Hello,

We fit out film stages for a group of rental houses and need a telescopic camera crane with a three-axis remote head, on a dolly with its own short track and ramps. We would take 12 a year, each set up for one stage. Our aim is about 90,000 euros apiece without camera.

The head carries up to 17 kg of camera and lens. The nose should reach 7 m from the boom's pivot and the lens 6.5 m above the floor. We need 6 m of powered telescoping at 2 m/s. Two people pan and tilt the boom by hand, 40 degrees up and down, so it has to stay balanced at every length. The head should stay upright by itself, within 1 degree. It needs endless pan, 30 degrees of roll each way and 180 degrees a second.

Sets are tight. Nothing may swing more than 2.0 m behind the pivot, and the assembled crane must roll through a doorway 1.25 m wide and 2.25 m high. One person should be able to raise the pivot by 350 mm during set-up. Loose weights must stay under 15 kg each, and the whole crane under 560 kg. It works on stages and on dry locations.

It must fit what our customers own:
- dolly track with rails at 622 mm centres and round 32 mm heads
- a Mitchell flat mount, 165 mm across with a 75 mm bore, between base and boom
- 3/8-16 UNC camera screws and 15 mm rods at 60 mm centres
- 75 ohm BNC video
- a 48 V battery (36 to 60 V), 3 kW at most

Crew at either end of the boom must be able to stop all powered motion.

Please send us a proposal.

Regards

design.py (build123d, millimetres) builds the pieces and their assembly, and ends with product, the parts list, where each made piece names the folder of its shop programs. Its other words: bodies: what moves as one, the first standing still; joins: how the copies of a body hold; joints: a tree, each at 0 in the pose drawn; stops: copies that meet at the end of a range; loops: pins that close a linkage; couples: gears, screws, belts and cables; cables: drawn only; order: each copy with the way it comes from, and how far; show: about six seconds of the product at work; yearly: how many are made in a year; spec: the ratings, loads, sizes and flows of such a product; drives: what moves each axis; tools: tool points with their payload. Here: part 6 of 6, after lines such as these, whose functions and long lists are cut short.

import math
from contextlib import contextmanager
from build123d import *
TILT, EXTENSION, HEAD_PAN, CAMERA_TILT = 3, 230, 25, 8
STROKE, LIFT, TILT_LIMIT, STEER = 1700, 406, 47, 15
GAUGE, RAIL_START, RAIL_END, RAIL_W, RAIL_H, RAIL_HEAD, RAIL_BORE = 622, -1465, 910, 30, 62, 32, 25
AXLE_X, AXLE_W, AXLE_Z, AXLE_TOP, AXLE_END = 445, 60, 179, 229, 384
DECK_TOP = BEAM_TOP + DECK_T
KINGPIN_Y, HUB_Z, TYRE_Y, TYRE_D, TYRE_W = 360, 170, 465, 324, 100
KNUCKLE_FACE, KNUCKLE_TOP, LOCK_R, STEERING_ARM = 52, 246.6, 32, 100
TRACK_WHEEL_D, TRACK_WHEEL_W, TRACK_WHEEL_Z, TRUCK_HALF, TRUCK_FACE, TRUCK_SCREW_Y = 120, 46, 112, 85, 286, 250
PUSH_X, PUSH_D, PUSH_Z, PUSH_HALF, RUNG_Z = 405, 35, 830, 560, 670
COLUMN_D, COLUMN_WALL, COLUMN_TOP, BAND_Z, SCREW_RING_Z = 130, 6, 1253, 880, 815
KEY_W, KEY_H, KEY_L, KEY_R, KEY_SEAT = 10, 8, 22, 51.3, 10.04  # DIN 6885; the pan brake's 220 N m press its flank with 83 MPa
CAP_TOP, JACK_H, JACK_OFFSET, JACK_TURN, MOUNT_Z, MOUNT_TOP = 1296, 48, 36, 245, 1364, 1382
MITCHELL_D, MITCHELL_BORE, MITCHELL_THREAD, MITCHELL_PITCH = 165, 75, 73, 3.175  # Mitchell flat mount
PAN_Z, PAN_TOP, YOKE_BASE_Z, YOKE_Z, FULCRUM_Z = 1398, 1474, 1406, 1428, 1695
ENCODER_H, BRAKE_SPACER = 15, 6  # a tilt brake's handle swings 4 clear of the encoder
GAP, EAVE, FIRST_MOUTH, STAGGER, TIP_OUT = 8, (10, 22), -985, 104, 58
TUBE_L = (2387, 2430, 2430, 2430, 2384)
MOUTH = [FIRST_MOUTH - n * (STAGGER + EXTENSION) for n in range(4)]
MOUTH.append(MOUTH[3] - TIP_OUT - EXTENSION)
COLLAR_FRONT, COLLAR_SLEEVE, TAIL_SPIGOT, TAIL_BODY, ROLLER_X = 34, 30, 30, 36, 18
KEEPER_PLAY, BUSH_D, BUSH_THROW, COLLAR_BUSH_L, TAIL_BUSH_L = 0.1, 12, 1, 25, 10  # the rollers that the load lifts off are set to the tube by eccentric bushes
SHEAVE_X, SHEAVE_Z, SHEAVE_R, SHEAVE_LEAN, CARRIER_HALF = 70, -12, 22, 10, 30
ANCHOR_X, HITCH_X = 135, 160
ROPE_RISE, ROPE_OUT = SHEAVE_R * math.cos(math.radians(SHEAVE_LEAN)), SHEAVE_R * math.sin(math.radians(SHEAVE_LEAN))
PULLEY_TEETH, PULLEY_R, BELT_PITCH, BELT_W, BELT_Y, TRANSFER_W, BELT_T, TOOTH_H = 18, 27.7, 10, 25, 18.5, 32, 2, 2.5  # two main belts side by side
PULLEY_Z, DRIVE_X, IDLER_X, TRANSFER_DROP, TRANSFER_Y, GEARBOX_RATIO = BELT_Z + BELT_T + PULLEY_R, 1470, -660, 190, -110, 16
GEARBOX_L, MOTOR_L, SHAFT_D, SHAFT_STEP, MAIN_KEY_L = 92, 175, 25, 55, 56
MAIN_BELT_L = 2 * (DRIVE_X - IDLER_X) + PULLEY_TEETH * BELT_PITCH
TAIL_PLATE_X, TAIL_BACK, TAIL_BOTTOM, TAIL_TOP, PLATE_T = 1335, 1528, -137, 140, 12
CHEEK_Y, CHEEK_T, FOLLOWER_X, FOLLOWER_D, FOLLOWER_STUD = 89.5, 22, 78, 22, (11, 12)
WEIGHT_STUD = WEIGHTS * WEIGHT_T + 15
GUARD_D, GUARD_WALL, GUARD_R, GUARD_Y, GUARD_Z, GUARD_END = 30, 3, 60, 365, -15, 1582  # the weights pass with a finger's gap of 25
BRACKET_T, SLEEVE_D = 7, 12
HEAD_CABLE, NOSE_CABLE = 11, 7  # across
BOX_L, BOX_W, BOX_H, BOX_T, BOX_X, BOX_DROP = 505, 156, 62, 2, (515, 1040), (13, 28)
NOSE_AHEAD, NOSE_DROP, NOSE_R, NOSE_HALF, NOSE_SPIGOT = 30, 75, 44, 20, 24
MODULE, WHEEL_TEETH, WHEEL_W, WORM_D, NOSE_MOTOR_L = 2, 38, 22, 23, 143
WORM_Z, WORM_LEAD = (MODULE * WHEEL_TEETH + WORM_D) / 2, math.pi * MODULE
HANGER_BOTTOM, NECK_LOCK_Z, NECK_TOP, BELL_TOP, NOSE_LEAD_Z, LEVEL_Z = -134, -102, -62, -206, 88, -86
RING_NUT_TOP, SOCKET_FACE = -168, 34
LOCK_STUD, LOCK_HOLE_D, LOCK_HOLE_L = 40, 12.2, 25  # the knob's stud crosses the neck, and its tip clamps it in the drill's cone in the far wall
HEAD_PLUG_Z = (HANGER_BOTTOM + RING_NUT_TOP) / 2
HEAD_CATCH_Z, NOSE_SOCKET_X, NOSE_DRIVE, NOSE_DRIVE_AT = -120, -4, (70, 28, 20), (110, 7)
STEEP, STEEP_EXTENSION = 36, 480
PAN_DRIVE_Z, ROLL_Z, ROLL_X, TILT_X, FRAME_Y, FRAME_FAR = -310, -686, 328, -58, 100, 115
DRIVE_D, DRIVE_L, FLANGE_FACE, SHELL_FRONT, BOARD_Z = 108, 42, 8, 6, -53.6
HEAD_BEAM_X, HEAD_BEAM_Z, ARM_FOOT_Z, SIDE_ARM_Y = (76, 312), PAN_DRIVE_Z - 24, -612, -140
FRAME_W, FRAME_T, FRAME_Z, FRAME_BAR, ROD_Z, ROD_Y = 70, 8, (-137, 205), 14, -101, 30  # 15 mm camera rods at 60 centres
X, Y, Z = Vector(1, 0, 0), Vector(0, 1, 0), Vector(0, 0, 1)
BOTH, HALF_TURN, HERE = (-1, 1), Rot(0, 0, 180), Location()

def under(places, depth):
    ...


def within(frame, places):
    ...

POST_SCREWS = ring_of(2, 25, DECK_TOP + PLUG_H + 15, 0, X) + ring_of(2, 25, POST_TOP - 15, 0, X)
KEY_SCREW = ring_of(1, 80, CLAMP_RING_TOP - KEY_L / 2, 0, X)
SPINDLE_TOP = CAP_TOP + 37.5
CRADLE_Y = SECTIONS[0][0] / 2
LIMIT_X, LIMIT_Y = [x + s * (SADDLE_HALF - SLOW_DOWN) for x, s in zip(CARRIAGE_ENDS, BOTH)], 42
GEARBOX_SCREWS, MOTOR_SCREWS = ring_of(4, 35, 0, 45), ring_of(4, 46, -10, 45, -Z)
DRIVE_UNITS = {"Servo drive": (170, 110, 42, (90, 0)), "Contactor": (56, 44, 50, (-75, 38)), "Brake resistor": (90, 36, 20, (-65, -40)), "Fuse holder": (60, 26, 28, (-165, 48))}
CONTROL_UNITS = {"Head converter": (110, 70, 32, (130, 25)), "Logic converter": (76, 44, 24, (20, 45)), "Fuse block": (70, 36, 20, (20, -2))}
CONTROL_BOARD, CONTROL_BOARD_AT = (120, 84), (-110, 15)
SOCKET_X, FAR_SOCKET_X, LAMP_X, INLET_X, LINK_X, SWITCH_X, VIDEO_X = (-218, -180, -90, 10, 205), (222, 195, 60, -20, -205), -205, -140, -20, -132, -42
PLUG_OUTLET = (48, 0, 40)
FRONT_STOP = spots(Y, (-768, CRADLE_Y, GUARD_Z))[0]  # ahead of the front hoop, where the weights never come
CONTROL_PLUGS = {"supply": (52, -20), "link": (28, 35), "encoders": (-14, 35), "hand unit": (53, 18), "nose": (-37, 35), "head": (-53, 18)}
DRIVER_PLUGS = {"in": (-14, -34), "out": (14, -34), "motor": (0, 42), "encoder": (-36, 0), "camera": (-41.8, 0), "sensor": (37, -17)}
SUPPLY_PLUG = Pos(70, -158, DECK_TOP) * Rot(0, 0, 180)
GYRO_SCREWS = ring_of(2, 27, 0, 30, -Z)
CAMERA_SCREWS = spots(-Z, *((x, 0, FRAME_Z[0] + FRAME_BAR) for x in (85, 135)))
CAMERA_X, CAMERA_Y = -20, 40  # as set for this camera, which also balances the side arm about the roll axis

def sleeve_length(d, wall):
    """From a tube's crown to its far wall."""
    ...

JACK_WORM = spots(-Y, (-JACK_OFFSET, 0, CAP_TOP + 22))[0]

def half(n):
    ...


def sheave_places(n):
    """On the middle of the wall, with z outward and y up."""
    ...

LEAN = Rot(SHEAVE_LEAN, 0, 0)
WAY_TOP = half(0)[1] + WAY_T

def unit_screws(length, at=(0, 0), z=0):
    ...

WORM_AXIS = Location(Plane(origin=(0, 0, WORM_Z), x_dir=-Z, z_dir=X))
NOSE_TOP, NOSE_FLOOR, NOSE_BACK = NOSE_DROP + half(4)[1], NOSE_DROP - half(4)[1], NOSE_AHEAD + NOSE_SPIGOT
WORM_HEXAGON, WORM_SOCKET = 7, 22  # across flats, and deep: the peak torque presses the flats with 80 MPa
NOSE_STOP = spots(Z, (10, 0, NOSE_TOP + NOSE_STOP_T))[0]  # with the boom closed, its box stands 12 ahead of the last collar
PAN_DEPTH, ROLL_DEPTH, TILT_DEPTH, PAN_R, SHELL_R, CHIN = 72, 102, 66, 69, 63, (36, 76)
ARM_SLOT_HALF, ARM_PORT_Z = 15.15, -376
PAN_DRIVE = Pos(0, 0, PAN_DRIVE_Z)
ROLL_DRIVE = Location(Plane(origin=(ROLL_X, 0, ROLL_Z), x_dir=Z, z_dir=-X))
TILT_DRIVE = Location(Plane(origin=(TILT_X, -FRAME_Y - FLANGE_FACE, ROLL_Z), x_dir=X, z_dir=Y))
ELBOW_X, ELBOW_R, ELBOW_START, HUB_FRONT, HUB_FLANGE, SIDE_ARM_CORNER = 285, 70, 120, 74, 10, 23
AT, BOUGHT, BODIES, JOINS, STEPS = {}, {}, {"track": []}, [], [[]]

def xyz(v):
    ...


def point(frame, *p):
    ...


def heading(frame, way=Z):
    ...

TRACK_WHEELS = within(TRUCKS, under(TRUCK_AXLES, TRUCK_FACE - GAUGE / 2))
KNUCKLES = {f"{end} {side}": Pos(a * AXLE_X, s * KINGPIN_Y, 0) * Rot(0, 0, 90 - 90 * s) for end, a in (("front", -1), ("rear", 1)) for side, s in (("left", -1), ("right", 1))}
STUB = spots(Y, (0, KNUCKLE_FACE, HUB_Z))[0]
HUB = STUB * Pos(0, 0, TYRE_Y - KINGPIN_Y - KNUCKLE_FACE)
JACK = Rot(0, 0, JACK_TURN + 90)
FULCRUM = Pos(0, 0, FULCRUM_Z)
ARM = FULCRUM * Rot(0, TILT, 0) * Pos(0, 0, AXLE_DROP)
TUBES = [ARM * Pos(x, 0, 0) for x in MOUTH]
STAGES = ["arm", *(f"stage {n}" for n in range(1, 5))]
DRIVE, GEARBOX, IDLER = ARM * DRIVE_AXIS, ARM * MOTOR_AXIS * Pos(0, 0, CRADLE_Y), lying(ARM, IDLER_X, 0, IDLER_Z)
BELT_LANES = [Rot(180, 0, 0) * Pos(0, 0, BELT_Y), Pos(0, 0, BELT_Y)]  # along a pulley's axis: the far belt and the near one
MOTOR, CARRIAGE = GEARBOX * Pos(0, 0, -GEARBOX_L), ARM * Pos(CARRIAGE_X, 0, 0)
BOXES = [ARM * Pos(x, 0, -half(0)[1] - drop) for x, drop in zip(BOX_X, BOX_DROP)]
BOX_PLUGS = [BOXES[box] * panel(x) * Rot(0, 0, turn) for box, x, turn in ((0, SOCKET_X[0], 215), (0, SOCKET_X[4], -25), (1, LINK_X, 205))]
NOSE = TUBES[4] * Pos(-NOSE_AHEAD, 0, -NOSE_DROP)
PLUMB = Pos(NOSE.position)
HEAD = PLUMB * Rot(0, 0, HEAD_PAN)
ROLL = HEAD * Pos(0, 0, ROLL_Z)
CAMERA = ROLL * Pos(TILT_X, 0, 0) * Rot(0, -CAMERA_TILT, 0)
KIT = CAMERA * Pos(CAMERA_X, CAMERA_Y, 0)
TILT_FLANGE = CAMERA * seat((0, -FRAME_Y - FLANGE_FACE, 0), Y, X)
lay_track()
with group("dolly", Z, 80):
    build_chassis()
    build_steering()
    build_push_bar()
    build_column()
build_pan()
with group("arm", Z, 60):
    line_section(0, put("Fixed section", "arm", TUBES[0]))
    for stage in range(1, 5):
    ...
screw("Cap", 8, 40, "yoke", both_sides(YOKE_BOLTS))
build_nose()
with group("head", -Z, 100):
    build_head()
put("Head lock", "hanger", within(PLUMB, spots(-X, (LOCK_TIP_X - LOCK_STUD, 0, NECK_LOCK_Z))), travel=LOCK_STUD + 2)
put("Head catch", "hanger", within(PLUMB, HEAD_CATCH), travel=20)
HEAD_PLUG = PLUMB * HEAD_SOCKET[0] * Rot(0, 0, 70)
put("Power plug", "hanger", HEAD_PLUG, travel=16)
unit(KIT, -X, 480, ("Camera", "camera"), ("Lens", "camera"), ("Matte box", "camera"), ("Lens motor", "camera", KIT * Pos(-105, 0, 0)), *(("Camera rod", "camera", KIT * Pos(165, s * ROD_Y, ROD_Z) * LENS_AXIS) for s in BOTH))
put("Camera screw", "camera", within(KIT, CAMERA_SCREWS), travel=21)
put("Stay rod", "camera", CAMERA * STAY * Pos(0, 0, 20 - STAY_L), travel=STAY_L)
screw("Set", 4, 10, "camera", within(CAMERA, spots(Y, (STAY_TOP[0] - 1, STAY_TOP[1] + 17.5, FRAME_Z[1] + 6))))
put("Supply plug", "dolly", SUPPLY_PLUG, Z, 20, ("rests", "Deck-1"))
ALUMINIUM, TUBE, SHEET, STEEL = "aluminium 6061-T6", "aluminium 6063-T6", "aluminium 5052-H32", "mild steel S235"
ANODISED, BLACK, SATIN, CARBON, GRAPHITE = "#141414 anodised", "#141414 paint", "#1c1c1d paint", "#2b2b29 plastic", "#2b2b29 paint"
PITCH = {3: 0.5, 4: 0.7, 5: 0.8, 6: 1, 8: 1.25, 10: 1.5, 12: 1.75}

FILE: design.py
MADE = [
    (TUBE, "aluminium", "Rail"),
    (ALUMINIUM, "aluminium", "Tie, Ramp, Ring nut, Long spacer, Short spacer, Sheave carrier, First rope anchor, Rope anchor, Rope hitch, Belt clamp, Belt end clamp, Drive housing, Drive cap, Output shaft, End ring"),
    (ALUMINIUM, ANODISED, "Side beam, Axle bar, Deck, Truck, Steering arm, Tie rod, Strut foot, Strut lug, Push foot, Push saddle, Column foot, Column band, Clamp ring, Head sleeve, Mount plate, Castle nut"),
    (ALUMINIUM, ANODISED, "Pan housing, Pan collar, Yoke base, Yoke plate, Axle cover, Cradle plate, Cradle sole, Collar 1, Collar 2, Collar 3, Collar 4, Tail block 1, Tail block 2, Tail block 3, Tail block 4, Side block, Skid plate"),
    (ALUMINIUM, ANODISED, "Near tail plate, Far tail plate, Tail wall, Tail floor, Tail back, Bearing cap, Idler block, Idler guard, Pulley guard, Buffer block, Carriage cheek, Weight bar, Guard saddle, Rail plug, Rail bracket"),
    (ALUMINIUM, ANODISED, "Nose block, Nose stop plate, Near nose cheek, Far nose cheek, Worm cap, Hanger, Socket block, Neck, Head beam, Frame side, Frame bar, Plate bar, Camera plate, Stay bracket"),
    (ALUMINIUM, ANODISED, "Fixed section, Section 1, Section 2, Section 3, Section 4"),
    (TUBE, SATIN, "Push upright, Push rung, Push bar"),
    (ALUMINIUM, SATIN, "Cross bar, Tail handle, Near rear hoop, Far rear hoop, Near lower rail, Far lower rail, Front hoop, Upper rail, Top rail"),
    (SHEET, BLACK, "Control chassis, Drive chassis, Box cover, Tail lid, Hatch"),
    (STEEL, BLACK, "Column tube, Strut tube, Strut end, Carriage saddle, Trim plate, Knuckle"),
    (STEEL, "blackened steel", "Ram, Ram cap"),
    (STEEL, "zinc steel", "Weight, Tail weight, Tail trim plate, Nut post, Rotor hub"),
    ("steel C45", "blackened steel", "Stub axle, Stop collar, Pan spacer, Pan cap, Axle cap, Tilt axle, Idler axle, Carriage rail, Weight pin"),
    ("alloy steel 42CrMo4", "blackened steel", "Pan post, Drive shaft"),
    ("stainless steel 303", "stainless steel", "Rail spigot"),
    ("stainless spring steel 301", "stainless steel", "Running strip"),
    ("acetal (POM)", "black plastic", "Mouth bush, Ram guide"),
    (ALUMINIUM, GRAPHITE, "Pan can, Arm clamp, Roll shell"),
    ("aluminium A356", GRAPHITE, "Curved arm, Side arm"),
    ("PA12", CARBON, "Pan bell, Pan cover, Roll cover, Hub plug, Tilt cover, Belt cover, Cable clip"),
    ("FR4", "green plastic", "Control board, Driver board"),
]
PIECES = {name: {"folder": name.lower().replace(" ", "_"), "material": material, "finish": finish} for material, finish, names in MADE for name in names.split(", ")}
PIECES["Nose cable clip"] = {**PIECES["Cable clip"], "finish": "#d98a1c plastic"}
PIECES.update(BOUGHT)


def thread(male, d, place, length, pitch=None):
    return {"male": male, "d": d, "pitch": pitch or PITCH[d], "from": point(place, 0, 0, 0), "to": point(place, 0, 0, -length)}


def stud(d, length, pitch=None):
    return [thread(True, d, HERE, length, pitch)]


def tapped_holes(d, places, depth):
    return [thread(False, d, place, depth) for place in places]


def buy(what, *parts):
    """parts: (name, material, finish, grams), and threads if it has any."""
    for name, material, finish, grams, *threads in parts:
        PIECES[name] = {"bought": what, "material": material, "finish": finish, "grams": grams, **({"threads": threads[0]} if threads else {})}


def knob(name, m, length, across, finish="black plastic", tip=""):
    buy(f"star knob {across} mm with stud M{m} x {length}" + (tip and f" and {tip} tip"), (name, "PA6", finish, round(across * 0.6 + m * m * length / 160), stud(m, length)))


knob("Steering lock", 8, 30, 40)
knob("Wheel brake", 12, 55, 40)
knob("Push bar knob", 8, 55, 45)
knob("Ram lock", 8, 30, 36, tip="brass")
knob("Guard knob", 8, 55, 32)
knob("Weight knob", 10, WEIGHT_STUD, 50)
buy("adjustable clamp lever 80 mm with stud M8 x 80", ("Pan brake", "steel", "black paint", 140, stud(8, 80)))
buy("flat clamp lever 180 mm, tapped M12", ("Tilt brake", "steel", "black paint", 310, tapped_holes(12, [Pos(0, 0, 22)], 22)))  # 150 N on each holds 2,900 N m in all; a 17 kg camera taken off the extended nose leaves 1,370
buy(f"hardened thick washer 13 x 24 x {BRAKE_SPACER}", ("Brake spacer", "steel", "zinc steel", 15))
buy("coach bolt DIN 603 M12 x 60, 8.8", ("Brake bolt", "steel", "zinc steel", 75, [thread(True, 12, Pos(0, 0, -30), 30)]))
buy("brake lining washer 17.5 x 34 x 2, friction 0.4", ("Friction washer", "phenolic laminate", "#3a3026 plastic", 2.5))
buy("rubber-metal bush 12 x 30 x 18", ("Stop bush", "rubber", "black rubber", 9), ("Stop bush core", "steel", "zinc steel", 19))
knob("Head lock", 12, LOCK_STUD, 62)
knob("Nose damper", 6, 16, 26, "#c4161c plastic", "acetal")
PIECES.update({**{f"Washer M{m}": {"bought": f"ISO7089 M{m}"} for m in (5, 8)}, "Jam nut": {"bought": "ISO4035 M10"}, "Gland": {"bought": "GLAND M16", "finish": "black plastic"}, "Standoff": {"bought": "STANDOFF M3x8"}})
buy("track joint latch 58 x 18", ("Rail latch", "stainless steel 304", "blackened steel", 30))
buy("ribbed tube insert 100 x 60", ("Beam plug", "HDPE", "black plastic", 25))
buy("ribbed tube insert 50 x 30", ("Head beam plug", "HDPE", "black plastic", 7))
buy("rubber cable strap 20 mm with eye", ("Beam strap", "rubber", "black rubber", 25))
buy("ribbed tube insert 35 mm", ("Push bar cap", "HDPE", "black plastic", 6))
buy("ribbed tube insert 30 mm", ("Rail cap", "HDPE", "black plastic", 5))
buy("grooved polyurethane track wheel 120 x 46 on ball bearings", ("Track wheel", "TPU", "#d9901a plastic", 400), ("Track wheel core", "steel", "steel", 420))
buy("pneumatic wheel 4.00-4 on ball bearings, bore 20", ("Tyre", "rubber", "black rubber", 1900), ("Rim", "steel", "chrome", 850), ("Wheel bearings", "steel", "steel", 160))
buy("hook-and-loop cable strap 25 mm", ("Strut strap", "fabric", "black rubber", 5))
buy("flanged bronze bush 16 x 20 x 20", ("Kingpin bush", "sintered bronze", "phosphor bronze", 19))
buy("shoulder screw ISO 7379 10 x 8, M8", ("Shoulder screw", "steel", "blackened steel", 18, stud(8, 8)))
buy("mudguard washer 8.4 x 30 x 3", ("Hub washer", "steel", "zinc steel", 15))
buy("shaft end washer 6.4 x 24 x 2", ("Shaft washer", "steel", "zinc steel", 7))
buy("rod end, male, bore 10, M10", ("Rod end", "steel", "blackened steel", 70, [thread(True, 10, Pos(0, 0, -19), 29)]))
buy("rod end, male, bore 10, M10 left-hand", ("Left-hand rod end", "steel", "blackened steel", 70, [{**thread(True, 10, Pos(0, 0, -19), 29), "left": True}]))
buy("weld-in tube end for 30 x 1.5 tube, tapped M10 left-hand", ("Left-hand strut end", STEEL, BLACK, 95, [{**thread(False, 10, Pos(0, 0, 11), 25), "left": True}]))
buy("thin hexagon nut DIN 439, M10 left-hand", ("Left-hand jam nut", "steel", "zinc steel", 6, [{**thread(False, 10, Pos(0, 0, 5), 5), "left": True}]))
buy("parallel key DIN 6885 B 10 x 8 x 22, tapped M4", ("Ram key", "steel", "steel", 13, tapped_holes(4, under(KEY_SCREW, 80 - KEY_R - KEY_H), KEY_H)))
buy("trapezoidal lead screw Tr24 x 5 with bronze nut, its ends machined", ("Lift spindle", "steel", "steel", 1750, tapped_holes(6, [Pos(0, 0, SPINDLE_TOP)], 14)), ("Lift nut", "phosphor bronze", "phosphor bronze", 450, tapped_holes(6, under(POST_SCREWS[2:], 5), 6.5)))
buy("worm gearbox 6:1 with thrust bearing, 10 kN, 24 mm hexagon input", ("Jack case", "aluminium", "black paint", 520), ("Jack wheel", "phosphor bronze", "phosphor bronze", 380), ("Jack worm", "steel", "blackened steel", 170))
buy("absolute magnetic angle encoder, 17 bit, SSI, 5 V, with its magnet ring", ("Encoder", "aluminium", "black paint", 110), ("Encoder magnet", "steel", "blackened steel", 15))
buy("sealed yoke track roller NATV8, 8 x 24 x 15, 11 kN static", ("Guide roller", "steel", "blackened steel", 42))
buy("polyamide-tyred ball-bearing roller 6 x 19 x 12, 700 N", ("Side roller", "PA6", "black plastic", 9))  # 620 N at the first collar when the extended boom is panned
for name, long in (("Long eccentric bush", COLLAR_BUSH_L), ("Short eccentric bush", TAIL_BUSH_L)):
    buy(f"eccentric bush 8 x {BUSH_D} x {long} with hexagon, throw {BUSH_THROW}", (name, "steel", "stainless steel", round(3 + 0.5 * long)))
buy("polyurethane buffer pad 25 x 9 x 6.5", ("Stop pad", "TPU", "black rubber", 2))
buy("rubber saddle foot for 30 mm tube", ("Hoop foot", "rubber", "black rubber", 11))

buy("ball-bearing sheave 47 mm for 3 mm wire rope", ("Sheave", "aluminium", "aluminium", 30))
buy("turnbuckle M4 with swage studs for 3 mm wire rope and locking patch, 20 mm take-up", ("Turnbuckle", "stainless steel 304", "stainless steel", 7))
buy("rubber buffer 18 x 25 with stud M6", ("Buffer", "rubber", "black rubber", 12, stud(6, 8)))
buy("cam follower KR22", ("Cam follower", "steel", "steel", 45, [thread(True, 10, Pos(0, 0, -FOLLOWER_STUD[0]), FOLLOWER_STUD[1], 1)]))
buy("parallel key DIN 6885 A 6 x 6 x 28", ("Key", "steel", "steel", 8))
buy("parallel key DIN 6885 A 8 x 7 x 56", ("Main key", "steel", "steel", 24))
buy(f"open-ended toothed belt 25 AT10, {MAIN_BELT_L} long, steel cord, 3.5 kN allowed", ("Main belt", "TPU", "black rubber", 700))
buy("toothed belt 32 AT10/560", ("Transfer belt", "TPU", "black rubber", 110))
buy("toothed pulley AT10, 18 teeth, for 32 mm belt, bore 20 with keyway", ("Pulley", "aluminium", "aluminium", 190))
buy("toothed pulley AT10, 18 teeth, for 25 mm belt, bore 25 with hub and keyway", ("Main pulley", "aluminium", "aluminium", 150))
buy("toothed idler AT10, 18 teeth, for 25 mm belt, low flanges, on two ball bearings 6003", ("Idler", "aluminium", "aluminium", 140), ("Idler bearings", "steel", "steel", 70))
buy(f"planetary gearbox {GEARBOX_RATIO}:1, size 80, 120 N m", ("Gearbox case", "steel", "blackened steel", 1700, tapped_holes(6, GEARBOX_SCREWS, 12) + tapped_holes(5, within(Pos(0, 0, 10 - GEARBOX_L), MOTOR_SCREWS), 14)),
    ("Gearbox output", "steel", "steel", 800, tapped_holes(6, [Pos(0, 0, 17.7 - TRANSFER_Y - CRADLE_Y)], 14)), ("Gearbox input", "steel", "steel", 120))
buy("brushless servo motor 48 V 1000 W, wound for 3000 rpm at 36 V, 3.2 N m, with power-off brake and encoder", ("Motor stator", "aluminium", "black paint", 2900), ("Motor rotor", "steel", "steel", 1000))
buy("inductive limit switch 24 V, normally closed, senses 5 mm", ("Limit switch", "PBT-GF30", "black plastic", 25))
buy("circular panel socket M16 with its keyed plug, 10 A on its power pins, with signal pins", ("Socket", "brass", "blackened steel", 35, stud(16, 12, 1)))
buy("circular panel socket M12 with its keyed plug, 12 A on its power pins, with signal pins", ("Nose socket", "brass", "blackened steel", 20, stud(12, 9, 1)))
POWER_WAYS = "2 x 30 A for 4 mm2, 8 signal pins and a 75 ohm coaxial contact"
buy(f"keyed hybrid panel socket M23, bush M20 x 1.5: {POWER_WAYS}", ("Power socket", "zinc", "blackened steel", 55, stud(20, 12, 1.5) + [thread(True, 23, Pos(0, 0, 20), 10, 1)]))
buy(f"keyed hybrid plug M23, angled, for cable of 9 to 13 mm: {POWER_WAYS}", ("Power plug", "zinc", "blackened steel", 130, [thread(False, 23, Pos(0, 0, 20), 12, 1)]))
buy("BNC panel socket 75 ohm, insulated, bush M12 x 1", ("Video socket", "brass", "chrome", 12, stud(12, 12, 1)))
buy("panel nut M12 x 1", ("Video socket nut", "brass", "steel", 3, [thread(False, 12, Pos(0, 0, 3), 3, 1)]))
buy("panel nut M20 x 1.5", ("Power socket nut", "brass", "steel", 5, [thread(False, 20, Pos(0, 0, 3), 3, 1.5)]))
buy("red LED pilot lamp 48 V, bush M16", ("Pilot lamp", "PC", "#8c1418 plastic", 10, stud(16, 12, 1)))
buy("solenoid locking pin M10 x 1, pin 5 mm, spring-locked, drawn by 24 V 6 W", ("Head catch", "steel", "blackened steel", 95, stud(10, 11.5, 1)))
buy("rocker switch 60 V DC 6 A, bush M16", ("Main switch", "PA6", "black plastic", 15, stud(16, 12, 1)))
buy("panel nut M16 x 1", ("Socket nut", "brass", "steel", 4, [thread(False, 16, Pos(0, 0, 3), 3, 1)]))
buy("gland nut M16 x 1.5", ("Gland nut", "brass", "steel", 4, [thread(False, 16, Pos(0, 0, 3), 3, 1.5)]))
buy("48 V 50 A battery plug", ("Supply plug", "PA6", "black plastic", 60))
buy("latching emergency stop button 22 mm, 2 NC", ("Stop button", "PA6", "#c4161c plastic", 55, stud(22, 14, 1)))
buy("latching emergency stop button 22 mm, 2 NC, in its box 64 x 64", ("Stop box", "PC", "black plastic", 70), ("Stop box button", "PA6", "#c4161c plastic", 55))
buy("panel nut M22 x 1", ("Stop button nut", "PA6", "black plastic", 3, [thread(False, 22, Pos(0, 0, 3), 3, 1)]))
buy("hexagon pillar M4 x 58", ("Box post", "aluminium", "aluminium", 7, [thread(False, 4, Pos(0, 0, BOX_H - 2 * BOX_T), BOX_H - 2 * BOX_T)]))
for name, what, grams in (("Servo drive", "servo drive 48 V, 30 A, 70 A peak, CAN, with brake output and safe torque off", 750), ("Contactor", "DC contactor 48 V 100 A, coil 24 V", 260), ("Brake resistor", "brake resistor 2.2 ohm 200 W", 180),
                          ("Fuse holder", "fuse holder 80 V DC with time-lag fuse 40 A and a 5 A tap", 70), ("Head converter", "DC converter 36-60 V to 30 V, limits at 30 A", 480), ("Logic converter", "DC converter 36-60 V to 24 V, 5 A", 150),
                          ("Fuse block", "fuse block 80 V DC with fuses 25 A and 10 A", 60), ("Nose drive", "servo drive 48 V, 5 A, 10 A peak, CAN, with brake output", 70)):
    buy(what, (name, "aluminium", "grey paint", grams, tapped_holes(4, unit_screws({**DRIVE_UNITS, **CONTROL_UNITS, "Nose drive": NOSE_DRIVE}[name][0]), 9)))
for name, long in zip(("Control box spacer", "Drive box spacer"), BOX_DROP):
    buy(f"spacer 5.3 x 10 x {long}", (name, "aluminium", "black paint", round(0.15 * long, 1)))
for name, long in (("Guard sleeve", sleeve_length(GUARD_D, GUARD_WALL)), ("Push sleeve", sleeve_length(PUSH_D, 2))):
    buy(f"spacer 8.4 x {SLEEVE_D} x {long:g}", (name, "aluminium", "aluminium", round(0.16 * long, 1)))
for name, hole in (("Motor lead grommet", 9), ("Shaft grommet", 24)):
    buy(f"nylon cable bush for a {hole:g} mm hole", (name, "PA6", "black plastic", round(0.04 * hole, 1)))
buy("spacer 3.2 x 6 x 6", ("Board spacer", "PA6", "black plastic", 0.2))
buy("shim ring DIN 988 15 x 19 x 1", ("Shim", "steel", "steel", 1))
buy("brushless planetary gear motor 32 mm, 86:1, 48 V 200 W, 190 rpm, 5.3 N m, 14.5 N m peak, with 7 mm hexagon shaft, power-off brake and encoder", ("Nose motor", "steel", "steel", 350), ("Nose motor shaft", "steel", "steel", 110))
buy(f"hardened and ground worm, module {MODULE}, one start, pitch diameter {WORM_D}, with a {WORM_HEXAGON} mm hexagon socket", ("Worm", "steel", "steel", 165))
buy(f"throated worm wheel in aluminium bronze, module {MODULE}, {WHEEL_TEETH} teeth, bore 15", ("Worm wheel", "phosphor bronze", "phosphor bronze", 730))
buy("inclination sensor, 0.1 degree, 24 V, CAN with 120 ohm terminator", ("Level sensor", "PBT-GF30", "black plastic", 30))
buy("frameless torque motor 96 x 22, 30 V, 3.2 N m, 9.4 N m peak", ("Torque stator", "steel", "copper", 390), ("Magnet ring", "steel", "steel", 190))
buy("magnetic ring encoder 44 x 54, 20 bit, 5 V", ("Encoder ring", "steel", "blackened steel", 16), ("Read head", "PBT-GF30", "black plastic", 3))
buy("capsule slip ring 24 mm, 36 ways of 2 A and a 75 ohm video way", ("Slip ring", "PBT-GF30", "black plastic", 55), ("Slip ring rotor", "PBT-GF30", "black plastic", 25))
buy("2.4 GHz radio modem for the head's hand wheels, CAN, 9 to 36 V, on adhesive pad", ("Radio", "PBT-GF30", "black plastic", 14))
buy("2.4 GHz whip antenna, angled", ("Antenna", "TPE", "black plastic", 15))
buy("three-axis gyro unit, CAN with 120 ohm terminator, 9 to 36 V", ("Gyro", "aluminium", "black paint", 140, tapped_holes(5, GYRO_SCREWS, 12)))
buy("blanking plug for a 12 mm hole", ("Axis plug", "ABS", "chrome", 1.5))
buy("15 mm accessory rod, 415 long", ("Stay rod", "aluminium", "black paint", 70))
buy("camera screw 3/8-16 UNC", ("Camera screw", "steel", "stainless steel", 18, stud(9.525, 19, 1.588)))
buy("cinema camera with zoom lens, matte box, lens motor and 15 mm rods", ("Camera", "aluminium", BLACK, 4600, [thread(False, 9.525, place, 12, 1.588) for place in under(CAMERA_SCREWS, 10)]), ("Lens", "aluminium", BLACK, 2600),
    ("Matte box", "ABS", "black plastic", 450), ("Lens motor", "aluminium", BLACK, 250), ("Camera rod", "aluminium", BLACK, 70))
for name, threads in {"Stub axle": [thread(True, 12, Pos(0, 0, -4), 16)], "Knuckle": tapped_holes(12, [STUB], 24),
                      "Pan post": [thread(True, MITCHELL_THREAD, Pos(0, 0, MOUNT_Z + 1), 16, MITCHELL_PITCH)], "Castle nut": [thread(False, MITCHELL_THREAD, Pos(0, 0, MOUNT_Z), 14, MITCHELL_PITCH)],
                      "Weight pin": [thread(True, 12, Pos(0, 0, -9), 17)],
                      "Neck": [thread(True, 40, Pos(0, 0, RING_NUT_TOP - 2), RING_NUT_TOP - BELL_TOP - 1, 1.5)], "Ring nut": [thread(False, 40, Pos(0, 0, 9), 9, 1.5)]}.items():
    PIECES[name]["threads"] = threads


# ---------------------------------------------------------------- motion
def hinge(name, on, moves, frame, axis=Z, **words):
    return {"name": name, "type": "hinge", "on": on, "moves": moves, "at": xyz(frame.position), "axis": heading(frame, axis), **words}


def slide(name, on, moves, frame, axis, low, high, **words):
    return {"name": name, "type": "slide", "on": on, "moves": moves, "at": xyz(frame.position), "axis": heading(frame, axis), "range": [low, high], **words}


def stop(joint, at, *between):
    return {"joint": joint, "at": at, "between": list(between)}


def couple(follows, drive, *between, **words):
    return {"follows": follows, "drive": drive, **({"between": list(between)} if between else {}), **words}


IN, OUT, DEGREES_A_MM = -EXTENSION, STROKE - EXTENSION, 360 / (PULLEY_TEETH * BELT_PITCH)
TILT_RANGE = [-TILT_LIMIT - TILT, TILT_LIMIT - TILT]
JOINTS = [
    slide("dolly", "track", "dolly", Pos(0, 0, RAIL_H), X, RAIL_START + AXLE_X + TRUCK_HALF + 60, RAIL_END - AXLE_X - TRUCK_HALF, lifts_off=True, comes_out=True),
    *(hinge(f"track wheel {k + 1}", "dolly", f"track wheel {k + 1}", at, **({"holds_by": [f"Wheel brake-{k // 2 + 1}", f"Track wheel-{k + 1}"]} if k % 2 else {})) for k, at in enumerate(TRACK_WHEELS)),
    *(hinge(name + " steering", "dolly", name + " knuckle", at * Pos(0, 0, AXLE_TOP), **({"range": [-STEER, STEER], "holds_by": [f"Steering lock-{k + 1}", f"Knuckle-{k + 1}"]} if k % 2 == 0 else {})) for k, (name, at) in enumerate(KNUCKLES.items())),
    *(hinge(end + " tie rod", end + " left knuckle", end + " tie rod", Pos(a * AXLE_X + STEERING_ARM, -KINGPIN_Y, KNUCKLE_TOP + 12)) for end, a in (("front", -1), ("rear", 1))),
    *(hinge(name + " tyre", name + " knuckle", name + " tyre", at * HUB) for name, at in KNUCKLES.items()),
    slide("lift", "dolly", "ram", Pos(0, 0, COLUMN_TOP), Z, 0, LIFT, holds_by=["Ram lock-1", "Ram-1"]),
    hinge("spindle", "ram", "spindle", Pos(0, 0, CAP_TOP + 22)),
    hinge("jack worm", "ram", "jack worm", JACK * JACK_WORM),
    hinge("pan", "ram", "yoke", Pos(0, 0, PAN_Z + 35), holds_by=["Pan collar-1", "Pan post-1"]),
    hinge("tilt", "yoke", "arm", FULCRUM, Y, range=TILT_RANGE, after={"lift": LIFT, "telescope": IN, "level": TILT_RANGE[0]}, holds_by=["Friction washer-2", "Cradle plate-1"]),  # nose down, the whole range needs the column up, the boom in and the head plumb
    slide("telescope", "arm", "stage 1", TUBES[0], -X, IN, OUT),
    *(slide(STAGES[n], STAGES[n - 1], STAGES[n], TUBES[n - 1], -X, IN, OUT) for n in range(2, 5)),
    slide("carriage", "arm", "carriage", CARRIAGE * Pos(0, 0, WAY_TOP), X, IN, OUT),
    hinge("drive pulley", "arm", "drive pulley", DRIVE, -Z),
    *(hinge(f"idler {k}", "arm", f"idler {k}", IDLER * Pos(lane.position), -Z) for k, lane in enumerate(BELT_LANES, 1)),
    hinge("gearbox output", "arm", "gearbox output", GEARBOX, -Z),
    hinge("rotor", "arm", "rotor", MOTOR, -Z),
    hinge("level", "stage 4", "hanger", PLUMB, -Y, range=TILT_RANGE, after={"telescope": STEEP_EXTENSION - EXTENSION}),
    hinge("worm", "stage 4", "worm", NOSE * WORM_AXIS),
    hinge("head pan", "hanger", "head", HEAD * PAN_DRIVE),
    hinge("head roll", "head", "roll", HEAD * ROLL_DRIVE, range=[-35, 35]),
    hinge("head tilt", "roll", "camera", TILT_FLANGE, range=[-70 + CAMERA_TILT, 250 + CAMERA_TILT]),
]
STOPS = [stop(f"{end} left steering", s * STEER, f"Knuckle-{k}", f"Steering lock-{k}") for end, k in (("front", 1), ("rear", 3)) for s in BOTH]
STOPS += [stop("lift", 0, "Stop collar-2", "Lift nut-1"), stop("lift", LIFT, "Stop collar-1", "Lift nut-1"), *(stop("tilt", at, f"Stop bush-{k + 1}", "Yoke plate-1") for k, at in enumerate(TILT_RANGE)),
          stop("telescope", IN, "Tail block 1-1", "Buffer-1"), stop("telescope", OUT, "Stop pad-1", "Cap screw M8x12-1"), stop("carriage", IN, "Cam follower-1", "Buffer-5"), stop("carriage", OUT, "Cam follower-3", "Buffer-6")]
LOOPS = [{"between": [end + " tie rod", end + " right knuckle"], "at": [a * AXLE_X + STEERING_ARM, KINGPIN_Y, KNUCKLE_TOP + 12], "axis": xyz(Z)} for end, a in (("front", -1), ("rear", 1))]
COUPLES = [
    *(couple(f"track wheel {k + 1}", "dolly", f"Track wheel-{k + 1}", f"Rail-{1 + (at.position.Y > 0)}", friction=True) for k, at in enumerate(TRACK_WHEELS)),
    couple("spindle", "lift", "Lift spindle-1", "Lift nut-1", ratio=72, unit=True),
    couple("jack worm", "spindle", "Jack worm-1", "Jack wheel-1", ratio=6, unit=True),
    couple("drive pulley", "telescope", "Main pulley-1", "Belt clamp-1", belt="Main belt-1", ratio=DEGREES_A_MM),
    couple("carriage", "drive pulley", "Belt end clamp-1", "Main pulley-1", belt="Main belt-1", ratio=1 / DEGREES_A_MM),
    *(couple(f"idler {k}", "drive pulley", f"Idler-{k}", f"Main pulley-{k}", belt=f"Main belt-{k}") for k in (1, 2)),
    couple("gearbox output", "drive pulley", "Pulley-2", "Pulley-1", belt="Transfer belt-1"),
    couple("rotor", "gearbox output", "Gearbox input-1", "Gearbox output-1", ratio=GEARBOX_RATIO, unit=True),
    *(couple(STAGES[n], "telescope" if n == 2 else STAGES[n - 1], ratio=1, cable=True) for n in range(2, 5)),
    couple("worm", "level", "Worm-1", "Worm wheel-1", ratio=WHEEL_TEETH),
]
DRIVES = [
    {"joint": "telescope", "by": ["Motor stator-1", "Motor rotor-1"], "rated": 1640, "peak": 2000, "speed": 560, "brake": True},  # 2.2 m/s at the nose from 36 V and more from a fuller battery, which the controller caps at 2; the servo drive limits the peak to what nine belt teeth bear
    {"joint": "level", "by": ["Nose motor-1", "Nose motor shaft-1"], "rated": 80, "peak": 220, "speed": 30, "brake": True},  # the worm passes 40 %
    *({"joint": "head " + axis, "by": [f"Torque stator-{k + 1}", f"Magnet ring-{k + 1}"], "rated": 3.2, "peak": 9.4, "speed": 200} for k, axis in enumerate(("pan", "roll", "tilt"))),
]


# ---------------------------------------------------------------- ropes and cables
def cable(d, *legs, finish="black rubber"):
    """legs: (body, frame, points...). At each point it heads from the point before to the one after."""
    stations = [(body, Vector(point(frame, *p))) for body, frame, *points in legs for p in points]
    at = [p for _, p in stations]
    ways = [b - a for a, b in zip([at[0], *at], [*at[1:], at[-1]])]
    return {"d": d, "finish": finish, "through": [[body, xyz(p), xyz(way.normalized())] for (body, p), way in zip(stations, ways)]}


def rope(n, sheave):
    """From the anchor in the section before, round a sheave of section n, to the hitch on the section after."""
    s, front = math.copysign(1, sheave.position.Y), 1 if sheave.position.X < TUBE_L[n] / 2 else -1
    wall, frame = half(n)[0] - 1.5, TUBES[n] * sheave * LEAN
    upper, lower = (s * (half(n)[0] + GAP - 3.2), SHEAVE_Z + ROPE_RISE), (s * (wall - ROPE_OUT), SHEAVE_Z - ROPE_RISE)
    arc = [(s * front * SHEAVE_R * math.sin(math.radians(a)), SHEAVE_R * math.cos(math.radians(a)), 0) for a in range(0, 181, 45)]
    found = cable(3, (STAGES[n - 1], TUBES[n - 1], (ANCHOR_X - front * 24, *upper)), (STAGES[n], frame, *arc), (STAGES[n + 1], TUBES[n + 1], (TUBE_L[n + 1] - HITCH_X - front * 2, *lower)), finish="stainless steel")
    found["through"][1][2], found["through"][-2][2] = heading(ARM, X * -front), heading(ARM, X * front)
    return found


# The two cables to the nose, in the arm's frame: the stage that carries each point, x, y, z, and whether a tie holds them together there
def through_clip(n, way=-1):
    return [(n, MOUTH[n] - ROLLER_X + way * e * 21, -half(n)[0] - 11.5 - HEAD_CABLE / 2, -0.5, True) for e in BOTH]  # a tie on each side keeps the pair from sliding


def hanging(n, *points):
    return [(n, *p[:3], len(p) > 3) for p in points]


def spare_turn(n, x, y, r, turns=1):
    """Loose turns against the boom's side, with which each loop is at least 200 longer than the full stroke needs"""
    round_it = ((0.9, -0.75), (1.9, 0), (1.1, 0.95), (0.2, 0.3))
    return hanging(n, *((x - a * r, y - 5 - 6 * k, b * r) for k, (a, b) in enumerate(round_it * turns)))


TIED = "tied"
FESTOON = [
    *hanging(0, (190, -140, -222), (90, -148, -244), (-60, -148, -248), (-175, -144, -295), (-256, -105, -400, TIED), (-445, -100, -495), (-646, -100, -406, TIED), (-753, -100, -252), (-857, -98, -93), (-935, -92, -12)), *through_clip(0), *spare_turn(0, -1030, -90, 42, 2),
    *hanging(0, (-1048, -138, -60), (-1064, -110, -250), (-1036, -104, -348, TIED), (-1008, -124, -250), (-1008, -156, -60), (-1032, -156, 36), (-1085, -135, 62), (-1122, -100, -52), (-1084, -100, -252, TIED)),
    *hanging(1, (-1145, -100, -370), (-1209, -98, -315), (-1231, -95, -183, TIED), (-1252, -88, -67), (-1288, -80, -9)), *through_clip(1), *spare_turn(1, -1364, -78, 52, 2),
    *hanging(1, (-1390, -128, -48), (-1412, -110, -115), (-1427, -90, -240, TIED), (-1355, -92, -328), (-1291, -100, -254, TIED), (-1296, -120, -135), (-1350, -140, 30), (-1402, -138, 56), (-1447, -132, -10), (-1462, -85, -200, TIED)),
    *hanging(2, (-1515, -85, -301), (-1557, -82, -235), (-1566, -78, -82), (-1610, -70, -12)), *through_clip(2), *spare_turn(2, -1698, -68, 58, 2),
    *hanging(2, (-1712, -120, -55), (-1703, -106, -135), (-1672, -88, -268, TIED), (-1632, -80, -408), (-1682, -82, -491), (-1742, -88, -434), (-1750, -104, -332, TIED), (-1724, -130, -143), (-1716, -140, 5), (-1775, -108, 86, TIED)),
    *hanging(3, (-1899, -66, 130), (-1985, -64, 103), (-2050, -58, 42)), *through_clip(3, 1),
    *hanging(3, (-1958, -60, -45), (-1924, -70, -208), (-1884, -70, -352), (-1905, -70, -470, TIED), (-1960, -72, -480), (-2030, -76, -370), (-2032, -80, -245, TIED), (-2002, -90, -80), (-2024, -90, 20), (-2078, -52, 13)), *spare_turn(3, -2092, -40, 48, 2),
]


def ties():
    for before, (n, *here, tied), after in zip(FESTOON, FESTOON[1:], FESTOON[2:]):
        if tied:
            along = (Vector(after[1:4]) - Vector(before[1:4])).normalized()
            yield cable(HEAD_CABLE + NOSE_CABLE + 2, (STAGES[n], ARM, *(tuple(Vector(here) - Y * (NOSE_CABLE / 2 + 0.6) + along * s * 7) for s in BOTH)))


def festoon(twin):
    """The second cable lies beside the first, and sags a little less between the ties."""
    return [(STAGES[n], ARM, (x, y - twin * (HEAD_CABLE + NOSE_CABLE + 0.4) / 2, z * (0.94 if twin and not tied and z < -200 else 1))) for n, x, y, z, tied in FESTOON]


def socket_tip(x, side=-1):
    return x, side * (BOX_W / 2 + 24), -BOX_H / 2 - 2


def socket_back(x, side=-1):
    return x, side * (BOX_W / 2 - 12), -BOX_H / 2 - 2


def outlet(straight=0):
    """Where a cable leaves an angled plug, or so much further on."""
    return PLUG_OUTLET[0] + straight, *PLUG_OUTLET[1:]


def control_plug(name, down=0):
    x, y = CONTROL_PLUGS[name]
    return CONTROL_BOARD_AT[0] + x, CONTROL_BOARD_AT[1] - y, -9.6 - down


def driver_plug(name, z=BOARD_Z):
    x, y = DRIVER_PLUGS[name]
    return x, -y, z


def to_socket(plug, x, *between):
    return cable(3, ("arm", CONTROL, control_plug(plug), control_plug(plug, 18), *between, (x, -50, -34), socket_back(x)))


CONTROL, POWER = BOXES
SWITCH_LEAD = ((8, 105), (30, 102), (70, 94), (120, 93))  # between the limit switches it lies on the boom, under adhesive clips that are left off
PAN_CASE, ROLL_CASE, TILT_CASE = HEAD * PAN_DRIVE, HEAD * ROLL_DRIVE, HEAD * TILT_DRIVE
COIL = [(265 + (128 - 1.1 * k) * math.cos(math.radians(a)), (128 - 1.1 * k) * math.sin(math.radians(a)) * 0.9, DECK_TOP + 22 + 1.4 * k) for k in range(26) for a in [45 * k - 110]]

# Supply: a 48 V battery (36 to 60 V, 42 A peak) on the plug on the deck; 2 x 4 mm2 silicone cable up the column, through a gland, to the drive box's 40 A time-lag fuse. The battery has its own fuse.
#   48 V, 5 A, ahead of the contactor: the fuse holder's tap; link cable, main switch, logic converter.
#   24 V, 5 A: logic converter; control board, the logic of both servo drives, the level sensor, the pan and tilt encoders at 5 V, the hand unit's socket and the contactor's coil.
#   48 V, 42 A peak, behind the contactor: all five drives.
#     The telescope's servo drive; from it, at up to 70 A, the motor with its brake (power cable), its encoder (feedback cable), both limit switches and the brake resistor.
#     Link cable (2 x 4 mm2, M23 plugs of 30 A), 10 A fuse, nose cable (2 x 1.5 mm2, 24 V, CAN and two cores of the stop loop) to the nose drive in the boom's tip; from it, at up to 10 A, the nose motor with its brake and encoder.
#       The level sensor is on its CAN. Its 24 V output draws the head's catch, by a core of the sensor's lead, only while the boom stands on its inner limit switch.
#     Link cable, 25 A fuse, head converter. The red lamp shows that the drives are live.
#   30 V, 30 A peak: head converter, which limits it there; head cable (2 x 4 mm2, CAN and a 75 ohm coax; M23 plugs of 30 A), slip ring (16 ways a pole), and through the pan, roll and tilt driver boards
#     (4 pins of 8.5 A a pole), each with its motor and ring encoder. Each board has two fused outlets with CAN: 5 A for the camera (0.5 mm2) and 1 A for gyro or radio (0.25 mm2).
#   CAN: one line from the level sensor, by the nose drive, the control board and the head's boards, to the gyro; the two units at its ends terminate it.
#   Video: camera, tilt and roll axes, slip ring, head cable, and a coax in the control box to the BNC socket for the operator's monitor.
#   The stop buttons ahead of the front hoop, on the tail and on the nose, and that of the hand unit, lie in series with the contactor's coil: it drops, all five drives lose their supply, and the brakes of telescope and nose close.
#     The first two buttons' second contacts lie in the telescope drive's safe torque off. The control board reads the coil's side of the loop.
CABLES = [
    *(rope(n, sheave) for n in range(1, 4) for sheave in sheave_places(n)),
    cable(10, ("dolly", SUPPLY_PLUG, (0, 0, 8), (-50, -6, 12)), ("dolly", HERE, *COIL, (372, -70, 390), (365, -105, 494), (295, -110, 588), (163, -110, 682), (116, -110, 842), (91, -115, 1119)), ("ram", HERE, (30, -126, 1256), (34, -136, 1340)),
          ("yoke", HERE, (62, -134, 1450), (112, -120, 1478)), ("arm", ARM, (190, -112, -282), (304, -112, -255), (420, -118, -205), (554, -122, -195), (701, -122, -210)), ("arm", POWER, (INLET_X - 55, -142, -68), (INLET_X - 5, -135, -38), socket_tip(INLET_X), socket_back(INLET_X))),
    cable(HEAD_CABLE, ("arm", BOX_PLUGS[0], outlet(), outlet(25)), *festoon(False), ("stage 4", ARM, (-2117, -90, -66), (-2150, -66, -150), (-2192, -55, -100), (-2216, -54, -25), (-2256, -58, -10)),
          ("hanger", PLUMB, (22, -80, 24), (26, -88, -30)), ("hanger", HEAD_PLUG, outlet(25), outlet())),
    *(cable(d, ("hanger", PLUMB, (x, 12 - SOCKET_FACE, HEAD_PLUG_Z + y), (x, -11, HEAD_PLUG_Z + y), (x, y, HEAD_PLUG_Z - 14), (x, y, HEAD_PLUG_Z - 40), (x, y, PAN_DRIVE_Z + 4)))
      for d, y in ((3.4, 2), (2.5, -2)) for x in (-2, 2)),  # in the neck: the two power cores, the CAN pair and the coax
    cable(3, ("hanger", PLUMB, (40, 15, LEVEL_Z - 9), (40, 34, LEVEL_Z - 14), (30, 56, HEAD_CATCH_Z + 4), (11, 62, HEAD_CATCH_Z))),
    cable(NOSE_CABLE, ("arm", CONTROL, socket_tip(SOCKET_X[1]), (SOCKET_X[1] - 6, -132, -42), (SOCKET_X[1] - 50, -148, -72)), *festoon(True), ("stage 4", ARM, (-2112, -96, -120), (-2167, -80, -185), (-2218, -70, -147), (-2238, -76, -60)),
          ("stage 4", NOSE, (46, -92, 72), (10, -86, NOSE_LEAD_Z + 4), (NOSE_SOCKET_X, -NOSE_HALF - 34, NOSE_LEAD_Z))),
    *ties(),
    cable(3, ("stage 4", NOSE * NOSE_STOP, (-8, -32, 22), (-9, -54, 16)), ("stage 4", NOSE, (-2, -72, 118), (NOSE_SOCKET_X, -NOSE_HALF - 54, NOSE_LEAD_Z + 10), (NOSE_SOCKET_X, -NOSE_HALF - 34, NOSE_LEAD_Z))),  # the nose's stop button joins the nose cable in its plug
    cable(4, ("hanger", PLUMB, (36, 15, LEVEL_Z), (38, 44, -76), (26, 72, -20)), ("stage 4", NOSE, (6, 86, 46), (NOSE_SOCKET_X, 78, NOSE_LEAD_Z - 6), (NOSE_SOCKET_X, NOSE_HALF + 34, NOSE_LEAD_Z))),
    *(cable(d, ("stage 4", NOSE, (NOSE_SOCKET_X, s * (NOSE_HALF + 1), NOSE_LEAD_Z), *((x, s * y, NOSE_LEAD_Z) for x, y in ((NOSE_SOCKET_X + 2, 9), (NOSE_SOCKET_X + 14, 2.6), (NOSE_BACK, 2.6))), (NOSE_AHEAD + NOSE_DRIVE_AT[0] - NOSE_DRIVE[0] / 2, 15 + 3 * s, NOSE_LEAD_Z))) for s, d in zip(BOTH, (5, 3))),
    cable(4, ("stage 4", NOSE, (NOSE_AHEAD + NOSE_DRIVE_AT[0] + NOSE_DRIVE[0] / 2, 15, NOSE_LEAD_Z - 6), (NOSE_BACK + NOSE_MOTOR_L + 12, 10, 76), (NOSE_BACK + NOSE_MOTOR_L + 18, 3, 58), (NOSE_BACK + NOSE_MOTOR_L, 0, WORM_Z))),
    cable(4, ("yoke", FULCRUM, (22, 122, -22), (32, 120, -80), (40, 118, -160), (64, 84, -210), (45, 32, -212), (22, 22, -212))),
    cable(4, ("yoke", HERE, (31, 0, PAN_TOP + 11), (76, -8, 1488), (118, -24, 1440), (142, -40, 1330)), ("arm", ARM, (232, -56, -470), (296, -74, -380), (332, -94, -250)), ("arm", CONTROL, (SOCKET_X[2] - 22, -128, -62), (SOCKET_X[2] - 2, -120, -37), socket_tip(SOCKET_X[2]))),
    cable(HEAD_CABLE, ("arm", BOX_PLUGS[1], outlet(), outlet(30)), ("arm", POWER, (-165, -112, -84)), ("arm", BOX_PLUGS[2], outlet(30), outlet())),
    cable(4, ("arm", ARM * FRONT_STOP, (-20, -32, 22), (-22, -56, 22)), ("arm", ARM, (-716, 86, -96), (-640, 54, -97), (-400, 50, -95), (-170, 50, -98), (-100, 50, -111), (100, 50, -111), (170, 50, -98), (260, 50, -96), (740, 50, -96), (790, 66, -101), (822, 112, -118)),
          ("arm", POWER, (FAR_SOCKET_X[4] - 2, 120, -26), socket_tip(FAR_SOCKET_X[4], 1))),
    cable(10, ("arm", POWER, socket_back(FAR_SOCKET_X[0], 1), socket_tip(FAR_SOCKET_X[0], 1), (FAR_SOCKET_X[0] + 18, 136, -48)), ("arm", ARM, (1380, 140, -215), (1452, 138, -195)), ("arm", MOTOR, (0, -54, -120))),
    cable(6, ("arm", POWER, socket_tip(FAR_SOCKET_X[1], 1), (FAR_SOCKET_X[1] + 10, 126, -55)), ("arm", ARM, (1306, 137, -205), (1390, 142, -234), (1458, 166, -200)), ("arm", MOTOR, (0, -54, -155))),
    cable(3, ("arm", ARM, *((LIMIT_X[0] + x, LIMIT_Y, z) for x, z in SWITCH_LEAD), *((LIMIT_X[1] - x, LIMIT_Y, z) for x, z in SWITCH_LEAD[::-1]))),
    cable(4, ("arm", ARM, (LIMIT_X[1] + 8, LIMIT_Y, 104), (1396, 43, 98), (1419, 48, 70), (1422, 50, -85), (1400, 54, -108), (1310, 66, -108), (1200, 92, -110)), ("arm", POWER, (FAR_SOCKET_X[2] + 12, 120, -26), socket_tip(FAR_SOCKET_X[2], 1))),
    cable(4, ("arm", ARM, (TAIL_BACK - 29, 0, 60), (1470, 10, 52), (1434, 28, 16), (1422, 38, -36), (1421, 40, -84), (1400, 44, -101), (1310, 58, -101), (1200, 84, -101), (1080, 106, -112)), ("arm", POWER, (FAR_SOCKET_X[3] + 12, 122, -26), socket_tip(FAR_SOCKET_X[3], 1))),

    *(cable(d, ("arm", POWER, *way)) for d, *way in (
        (7, socket_back(INLET_X), (-148, -20, -28), (-165, 35, -16)), (7, (-135, 48, -14), (-103, 48, -14)), (7, (-47, 38, -25), (5, 38, -25)), (4, (-20, -40, -9), (5, -40, -9)),
        (7, (175, 20, -22), (208, 34, -29), socket_back(FAR_SOCKET_X[0], 1)), (4, (175, 42, -26), (190, 50, -31), socket_back(FAR_SOCKET_X[1], 1)), (3, (FAR_SOCKET_X[2], 55, -30), socket_back(FAR_SOCKET_X[2], 1)),
        (3, (LAMP_X, -58, -33), (LAMP_X, -44, -35), (-190, -15, -42), (-110, -5, -42), (-88, 16, -36)), (4, socket_back(LINK_X), (-14, -50, -33), (5, -42, -28)), (7, socket_back(LINK_X), (-28, -30, -36), (-58, 16, -32)),
        (3, socket_back(LINK_X), (-36, -46, -42), (-110, -20, -34), (-140, 16, -24), (-148, 35, -18)), (3, socket_back(LINK_X), (-44, -52, -48), (-170, -30, -50), (-208, 16, -46), (-206, 50, -36), socket_back(FAR_SOCKET_X[4], 1)),
        (3, socket_back(FAR_SOCKET_X[4], 1), (-200, 50, -42), (-160, 12, -52), (-60, 6, -56), (-30, 36, -44), socket_back(FAR_SOCKET_X[3], 1)), (3, socket_back(FAR_SOCKET_X[3], 1), (-26, 52, -34), (-47, 46, -34)))),
    *(cable(d, ("arm", CONTROL, *way)) for d, *way in (
        (6, socket_back(SOCKET_X[4]), (186, -38, -24), (96, -28, -16), (70, -16, -11), (55, -12, -10)), (5, (75, 4, -12), (55, 4, -12)), (3, socket_back(SOCKET_X[4]), (185, -48, -44), (100, -48, -52), (-100, -48, -52), (SWITCH_X + 4, -48, -42), (SWITCH_X + 4, -58, -33)),
        (3, (SWITCH_X - 4, -58, -33), (SWITCH_X, -40, -40), (-56, 16, -40), (-32, 30, -20), (-18, 32, -14)), (3, (-18, 45, -14), (-38, 42, -26), control_plug("supply", 14), control_plug("supply")),
        (4, (-15, -8, -10), (-34, -14, -16), (-52, -46, -18), (-150, -48, -20), (SOCKET_X[1], -54, -31), socket_back(SOCKET_X[1])),
        (2.5, socket_back(SOCKET_X[0]), (SOCKET_X[0] + 4, -54, -42), (-190, -56, -53), (-70, -56, -53), (VIDEO_X - 4, -54, -42), socket_back(VIDEO_X)),
        (7, (90, -10, -22), (72, -28, -40), (40, -34, -46), (-176, -34, -46), (-202, -38, -43), (SOCKET_X[0], -54, -35), socket_back(SOCKET_X[0])))),
    to_socket("link", SOCKET_X[4], (-60, -26, -38), (180, -42, -38)), to_socket("encoders", SOCKET_X[2]), to_socket("hand unit", SOCKET_X[3], (-20, -20, -34)), to_socket("nose", SOCKET_X[1]), to_socket("head", SOCKET_X[0], (-205, -16, -34)),
    cable(6, ("head", PAN_CASE, (-2, 4.6, -62), (-11, 16, -60), driver_plug("in"))),
    cable(6, ("head", PAN_CASE, driver_plug("out"), (18, 14, -59), (24, 1, -72), (30, -3, -88), (56, -2, -93), (110, 0, -72)), ("head", HEAD, *((x, 0, ARM_PORT_Z) for x in (165, 195, 235)), (300, 0, -418), (348, 0, -514), (382, 0, -599), (388, 0, -632)), ("head", ROLL_CASE, (36, 0, -72), (2, 6, -78), (-12, 18, -64), driver_plug("in"))),
    cable(5, ("head", ROLL_CASE, driver_plug("out"), (11, 18, -63), (2, 4, -59), (0, 0, -40)), ("roll", ROLL_CASE, (0, 0, 15)), ("roll", ROLL, (ELBOW_X + 4, -24, 0), (ELBOW_X, -70, 0), (ELBOW_X - 20, -120, 0), (ELBOW_X - 70, SIDE_ARM_Y, 0), (50, SIDE_ARM_Y - 6, 0)),
          ("roll", TILT_CASE, (66, 0, -46), (52, 0, -54), (38, 4, -64), (-4, 16, -63), driver_plug("in"))),
    cable(4, ("roll", TILT_CASE, driver_plug("camera"), (-39, 1, -64), (-20, 4, -66), (-3, 3, -58), (0, 0, -40)), ("camera", CAMERA, (0, -96, 0), (12, -66, 0), (34, -38, -10)), ("camera", KIT, (62, -55, -15))),
    cable(3, ("roll", TILT_CASE, driver_plug("sensor"), (35, 16, -64), (18, 9, -67), (6, 3, -57), (5, 0, -40)), ("camera", CAMERA, (5, 4 - FRAME_Y, 0), (8, -82, 24), (10, -87, 130), (10, -68, 176), (10, -44, 182), (10, 60, 182), (10, 84, 176), (10, 102, 130), (6, 97, 24), (0, FRAME_FAR - 10, 2), (0, FRAME_FAR, 0))),
    cable(2, ("head", ROLL_CASE, (-18, 0, -ROLL_DEPTH - 6), (-26, 0, -ROLL_DEPTH - 2), (-33, 0, -ROLL_DEPTH - 4), (-34, 0, -ROLL_DEPTH - 10))),
    cable(3, ("head", ROLL_CASE, (0, 13, -ROLL_DEPTH - 6), (10, 24, -ROLL_DEPTH + 4), (34, 20, -72), driver_plug("sensor"))),
    # The video lead goes in on the roll axis and out on the tilt axis, so that both only twist it
    cable(3, ("head", PAN_CASE, (4, -3, -62), (18, -5, -62), (24, -3, -74), (30, -7, -86), (56, -8, -90), (104, -8, -68)), ("head", HEAD, (136, -9, -377), (164, -9, -381), (188, -11, -425), (208, -10, -494), (230, -8, -579), (236, -3, -664)),
          ("roll", ROLL, (ROLL_X - HUB_FRONT - 6, 0, 0), (ROLL_X - HUB_FRONT + 8, 0, 0), (278, -24, 6), (ELBOW_X - 6, -70, 8), (ELBOW_X - 25, -116, 8), (ELBOW_X - 70, SIDE_ARM_Y + 6, 8), (50, SIDE_ARM_Y, 8)),
          ("roll", TILT_CASE, (66, -7, -46), (52, -7, -54), (38, -8, -66), (12, -6, -64), (0, -5, -52), (0, -5, -40)), ("camera", CAMERA, (0, 4 - FRAME_Y, 5), (12, -66, 10), (34, -38, 12)), ("camera", KIT, (62, -55, 12))),
    *(cable(2, ("camera", CAMERA * Pos(x, CAMERA_Y - 45, FRAME_Z[0] + FRAME_BAR + 5), (-20, 0, 0), (-22, -8, -26), (0, -8, -46), (22, -8, -26), (20, 0, 0))) for x in (-130, 185)),  # wire loops for a camera's safety tether
    *(cable(4, (body, case, driver_plug("motor", -34), driver_plug("motor", BOARD_Z + 1.6))) for body, case in (("head", PAN_CASE), ("head", ROLL_CASE), ("roll", TILT_CASE))),
    *(cable(2, (body, case, driver_plug("encoder", -50), driver_plug("encoder", BOARD_Z + 1.6))) for body, case in (("head", PAN_CASE), ("head", ROLL_CASE), ("roll", TILT_CASE))),
]

product = {
    "name": "Telescopic camera crane with remote head",
    "yearly": 12,
    "pieces": PIECES,
    "bodies": BODIES,
    "joins": JOINS,
    "joints": JOINTS,
    "stops": STOPS,
    "loops": LOOPS,
    "couples": COUPLES,
    "drives": DRIVES,
    "tools": [{"on": "Camera plate-1", "at": xyz(CAMERA.position), "payload_kg": 17}],
    "cables": CABLES,
    "order": STEPS[0],
    "show": [
        {"move": {"dolly": -400, "pan": -25, "head pan": -40}, "seconds": 1.5},
        {"move": {"tilt": 25, "level": 25, "telescope": 900, "head tilt": -25, "lift": 60}, "seconds": 2.5},
        {"move": {"pan": 30, "telescope": OUT - 20, "head pan": 110, "head roll": 25}, "seconds": 2},
        {"move": {"dolly": 0, "pan": 0, "tilt": 0, "level": 0, "telescope": 0, "head pan": 0, "head roll": 0, "head tilt": 0, "lift": 0}, "seconds": 2.5},
    ],
    "spec": {"grams": 560000, "volts": 48, "watts": 3000},
}
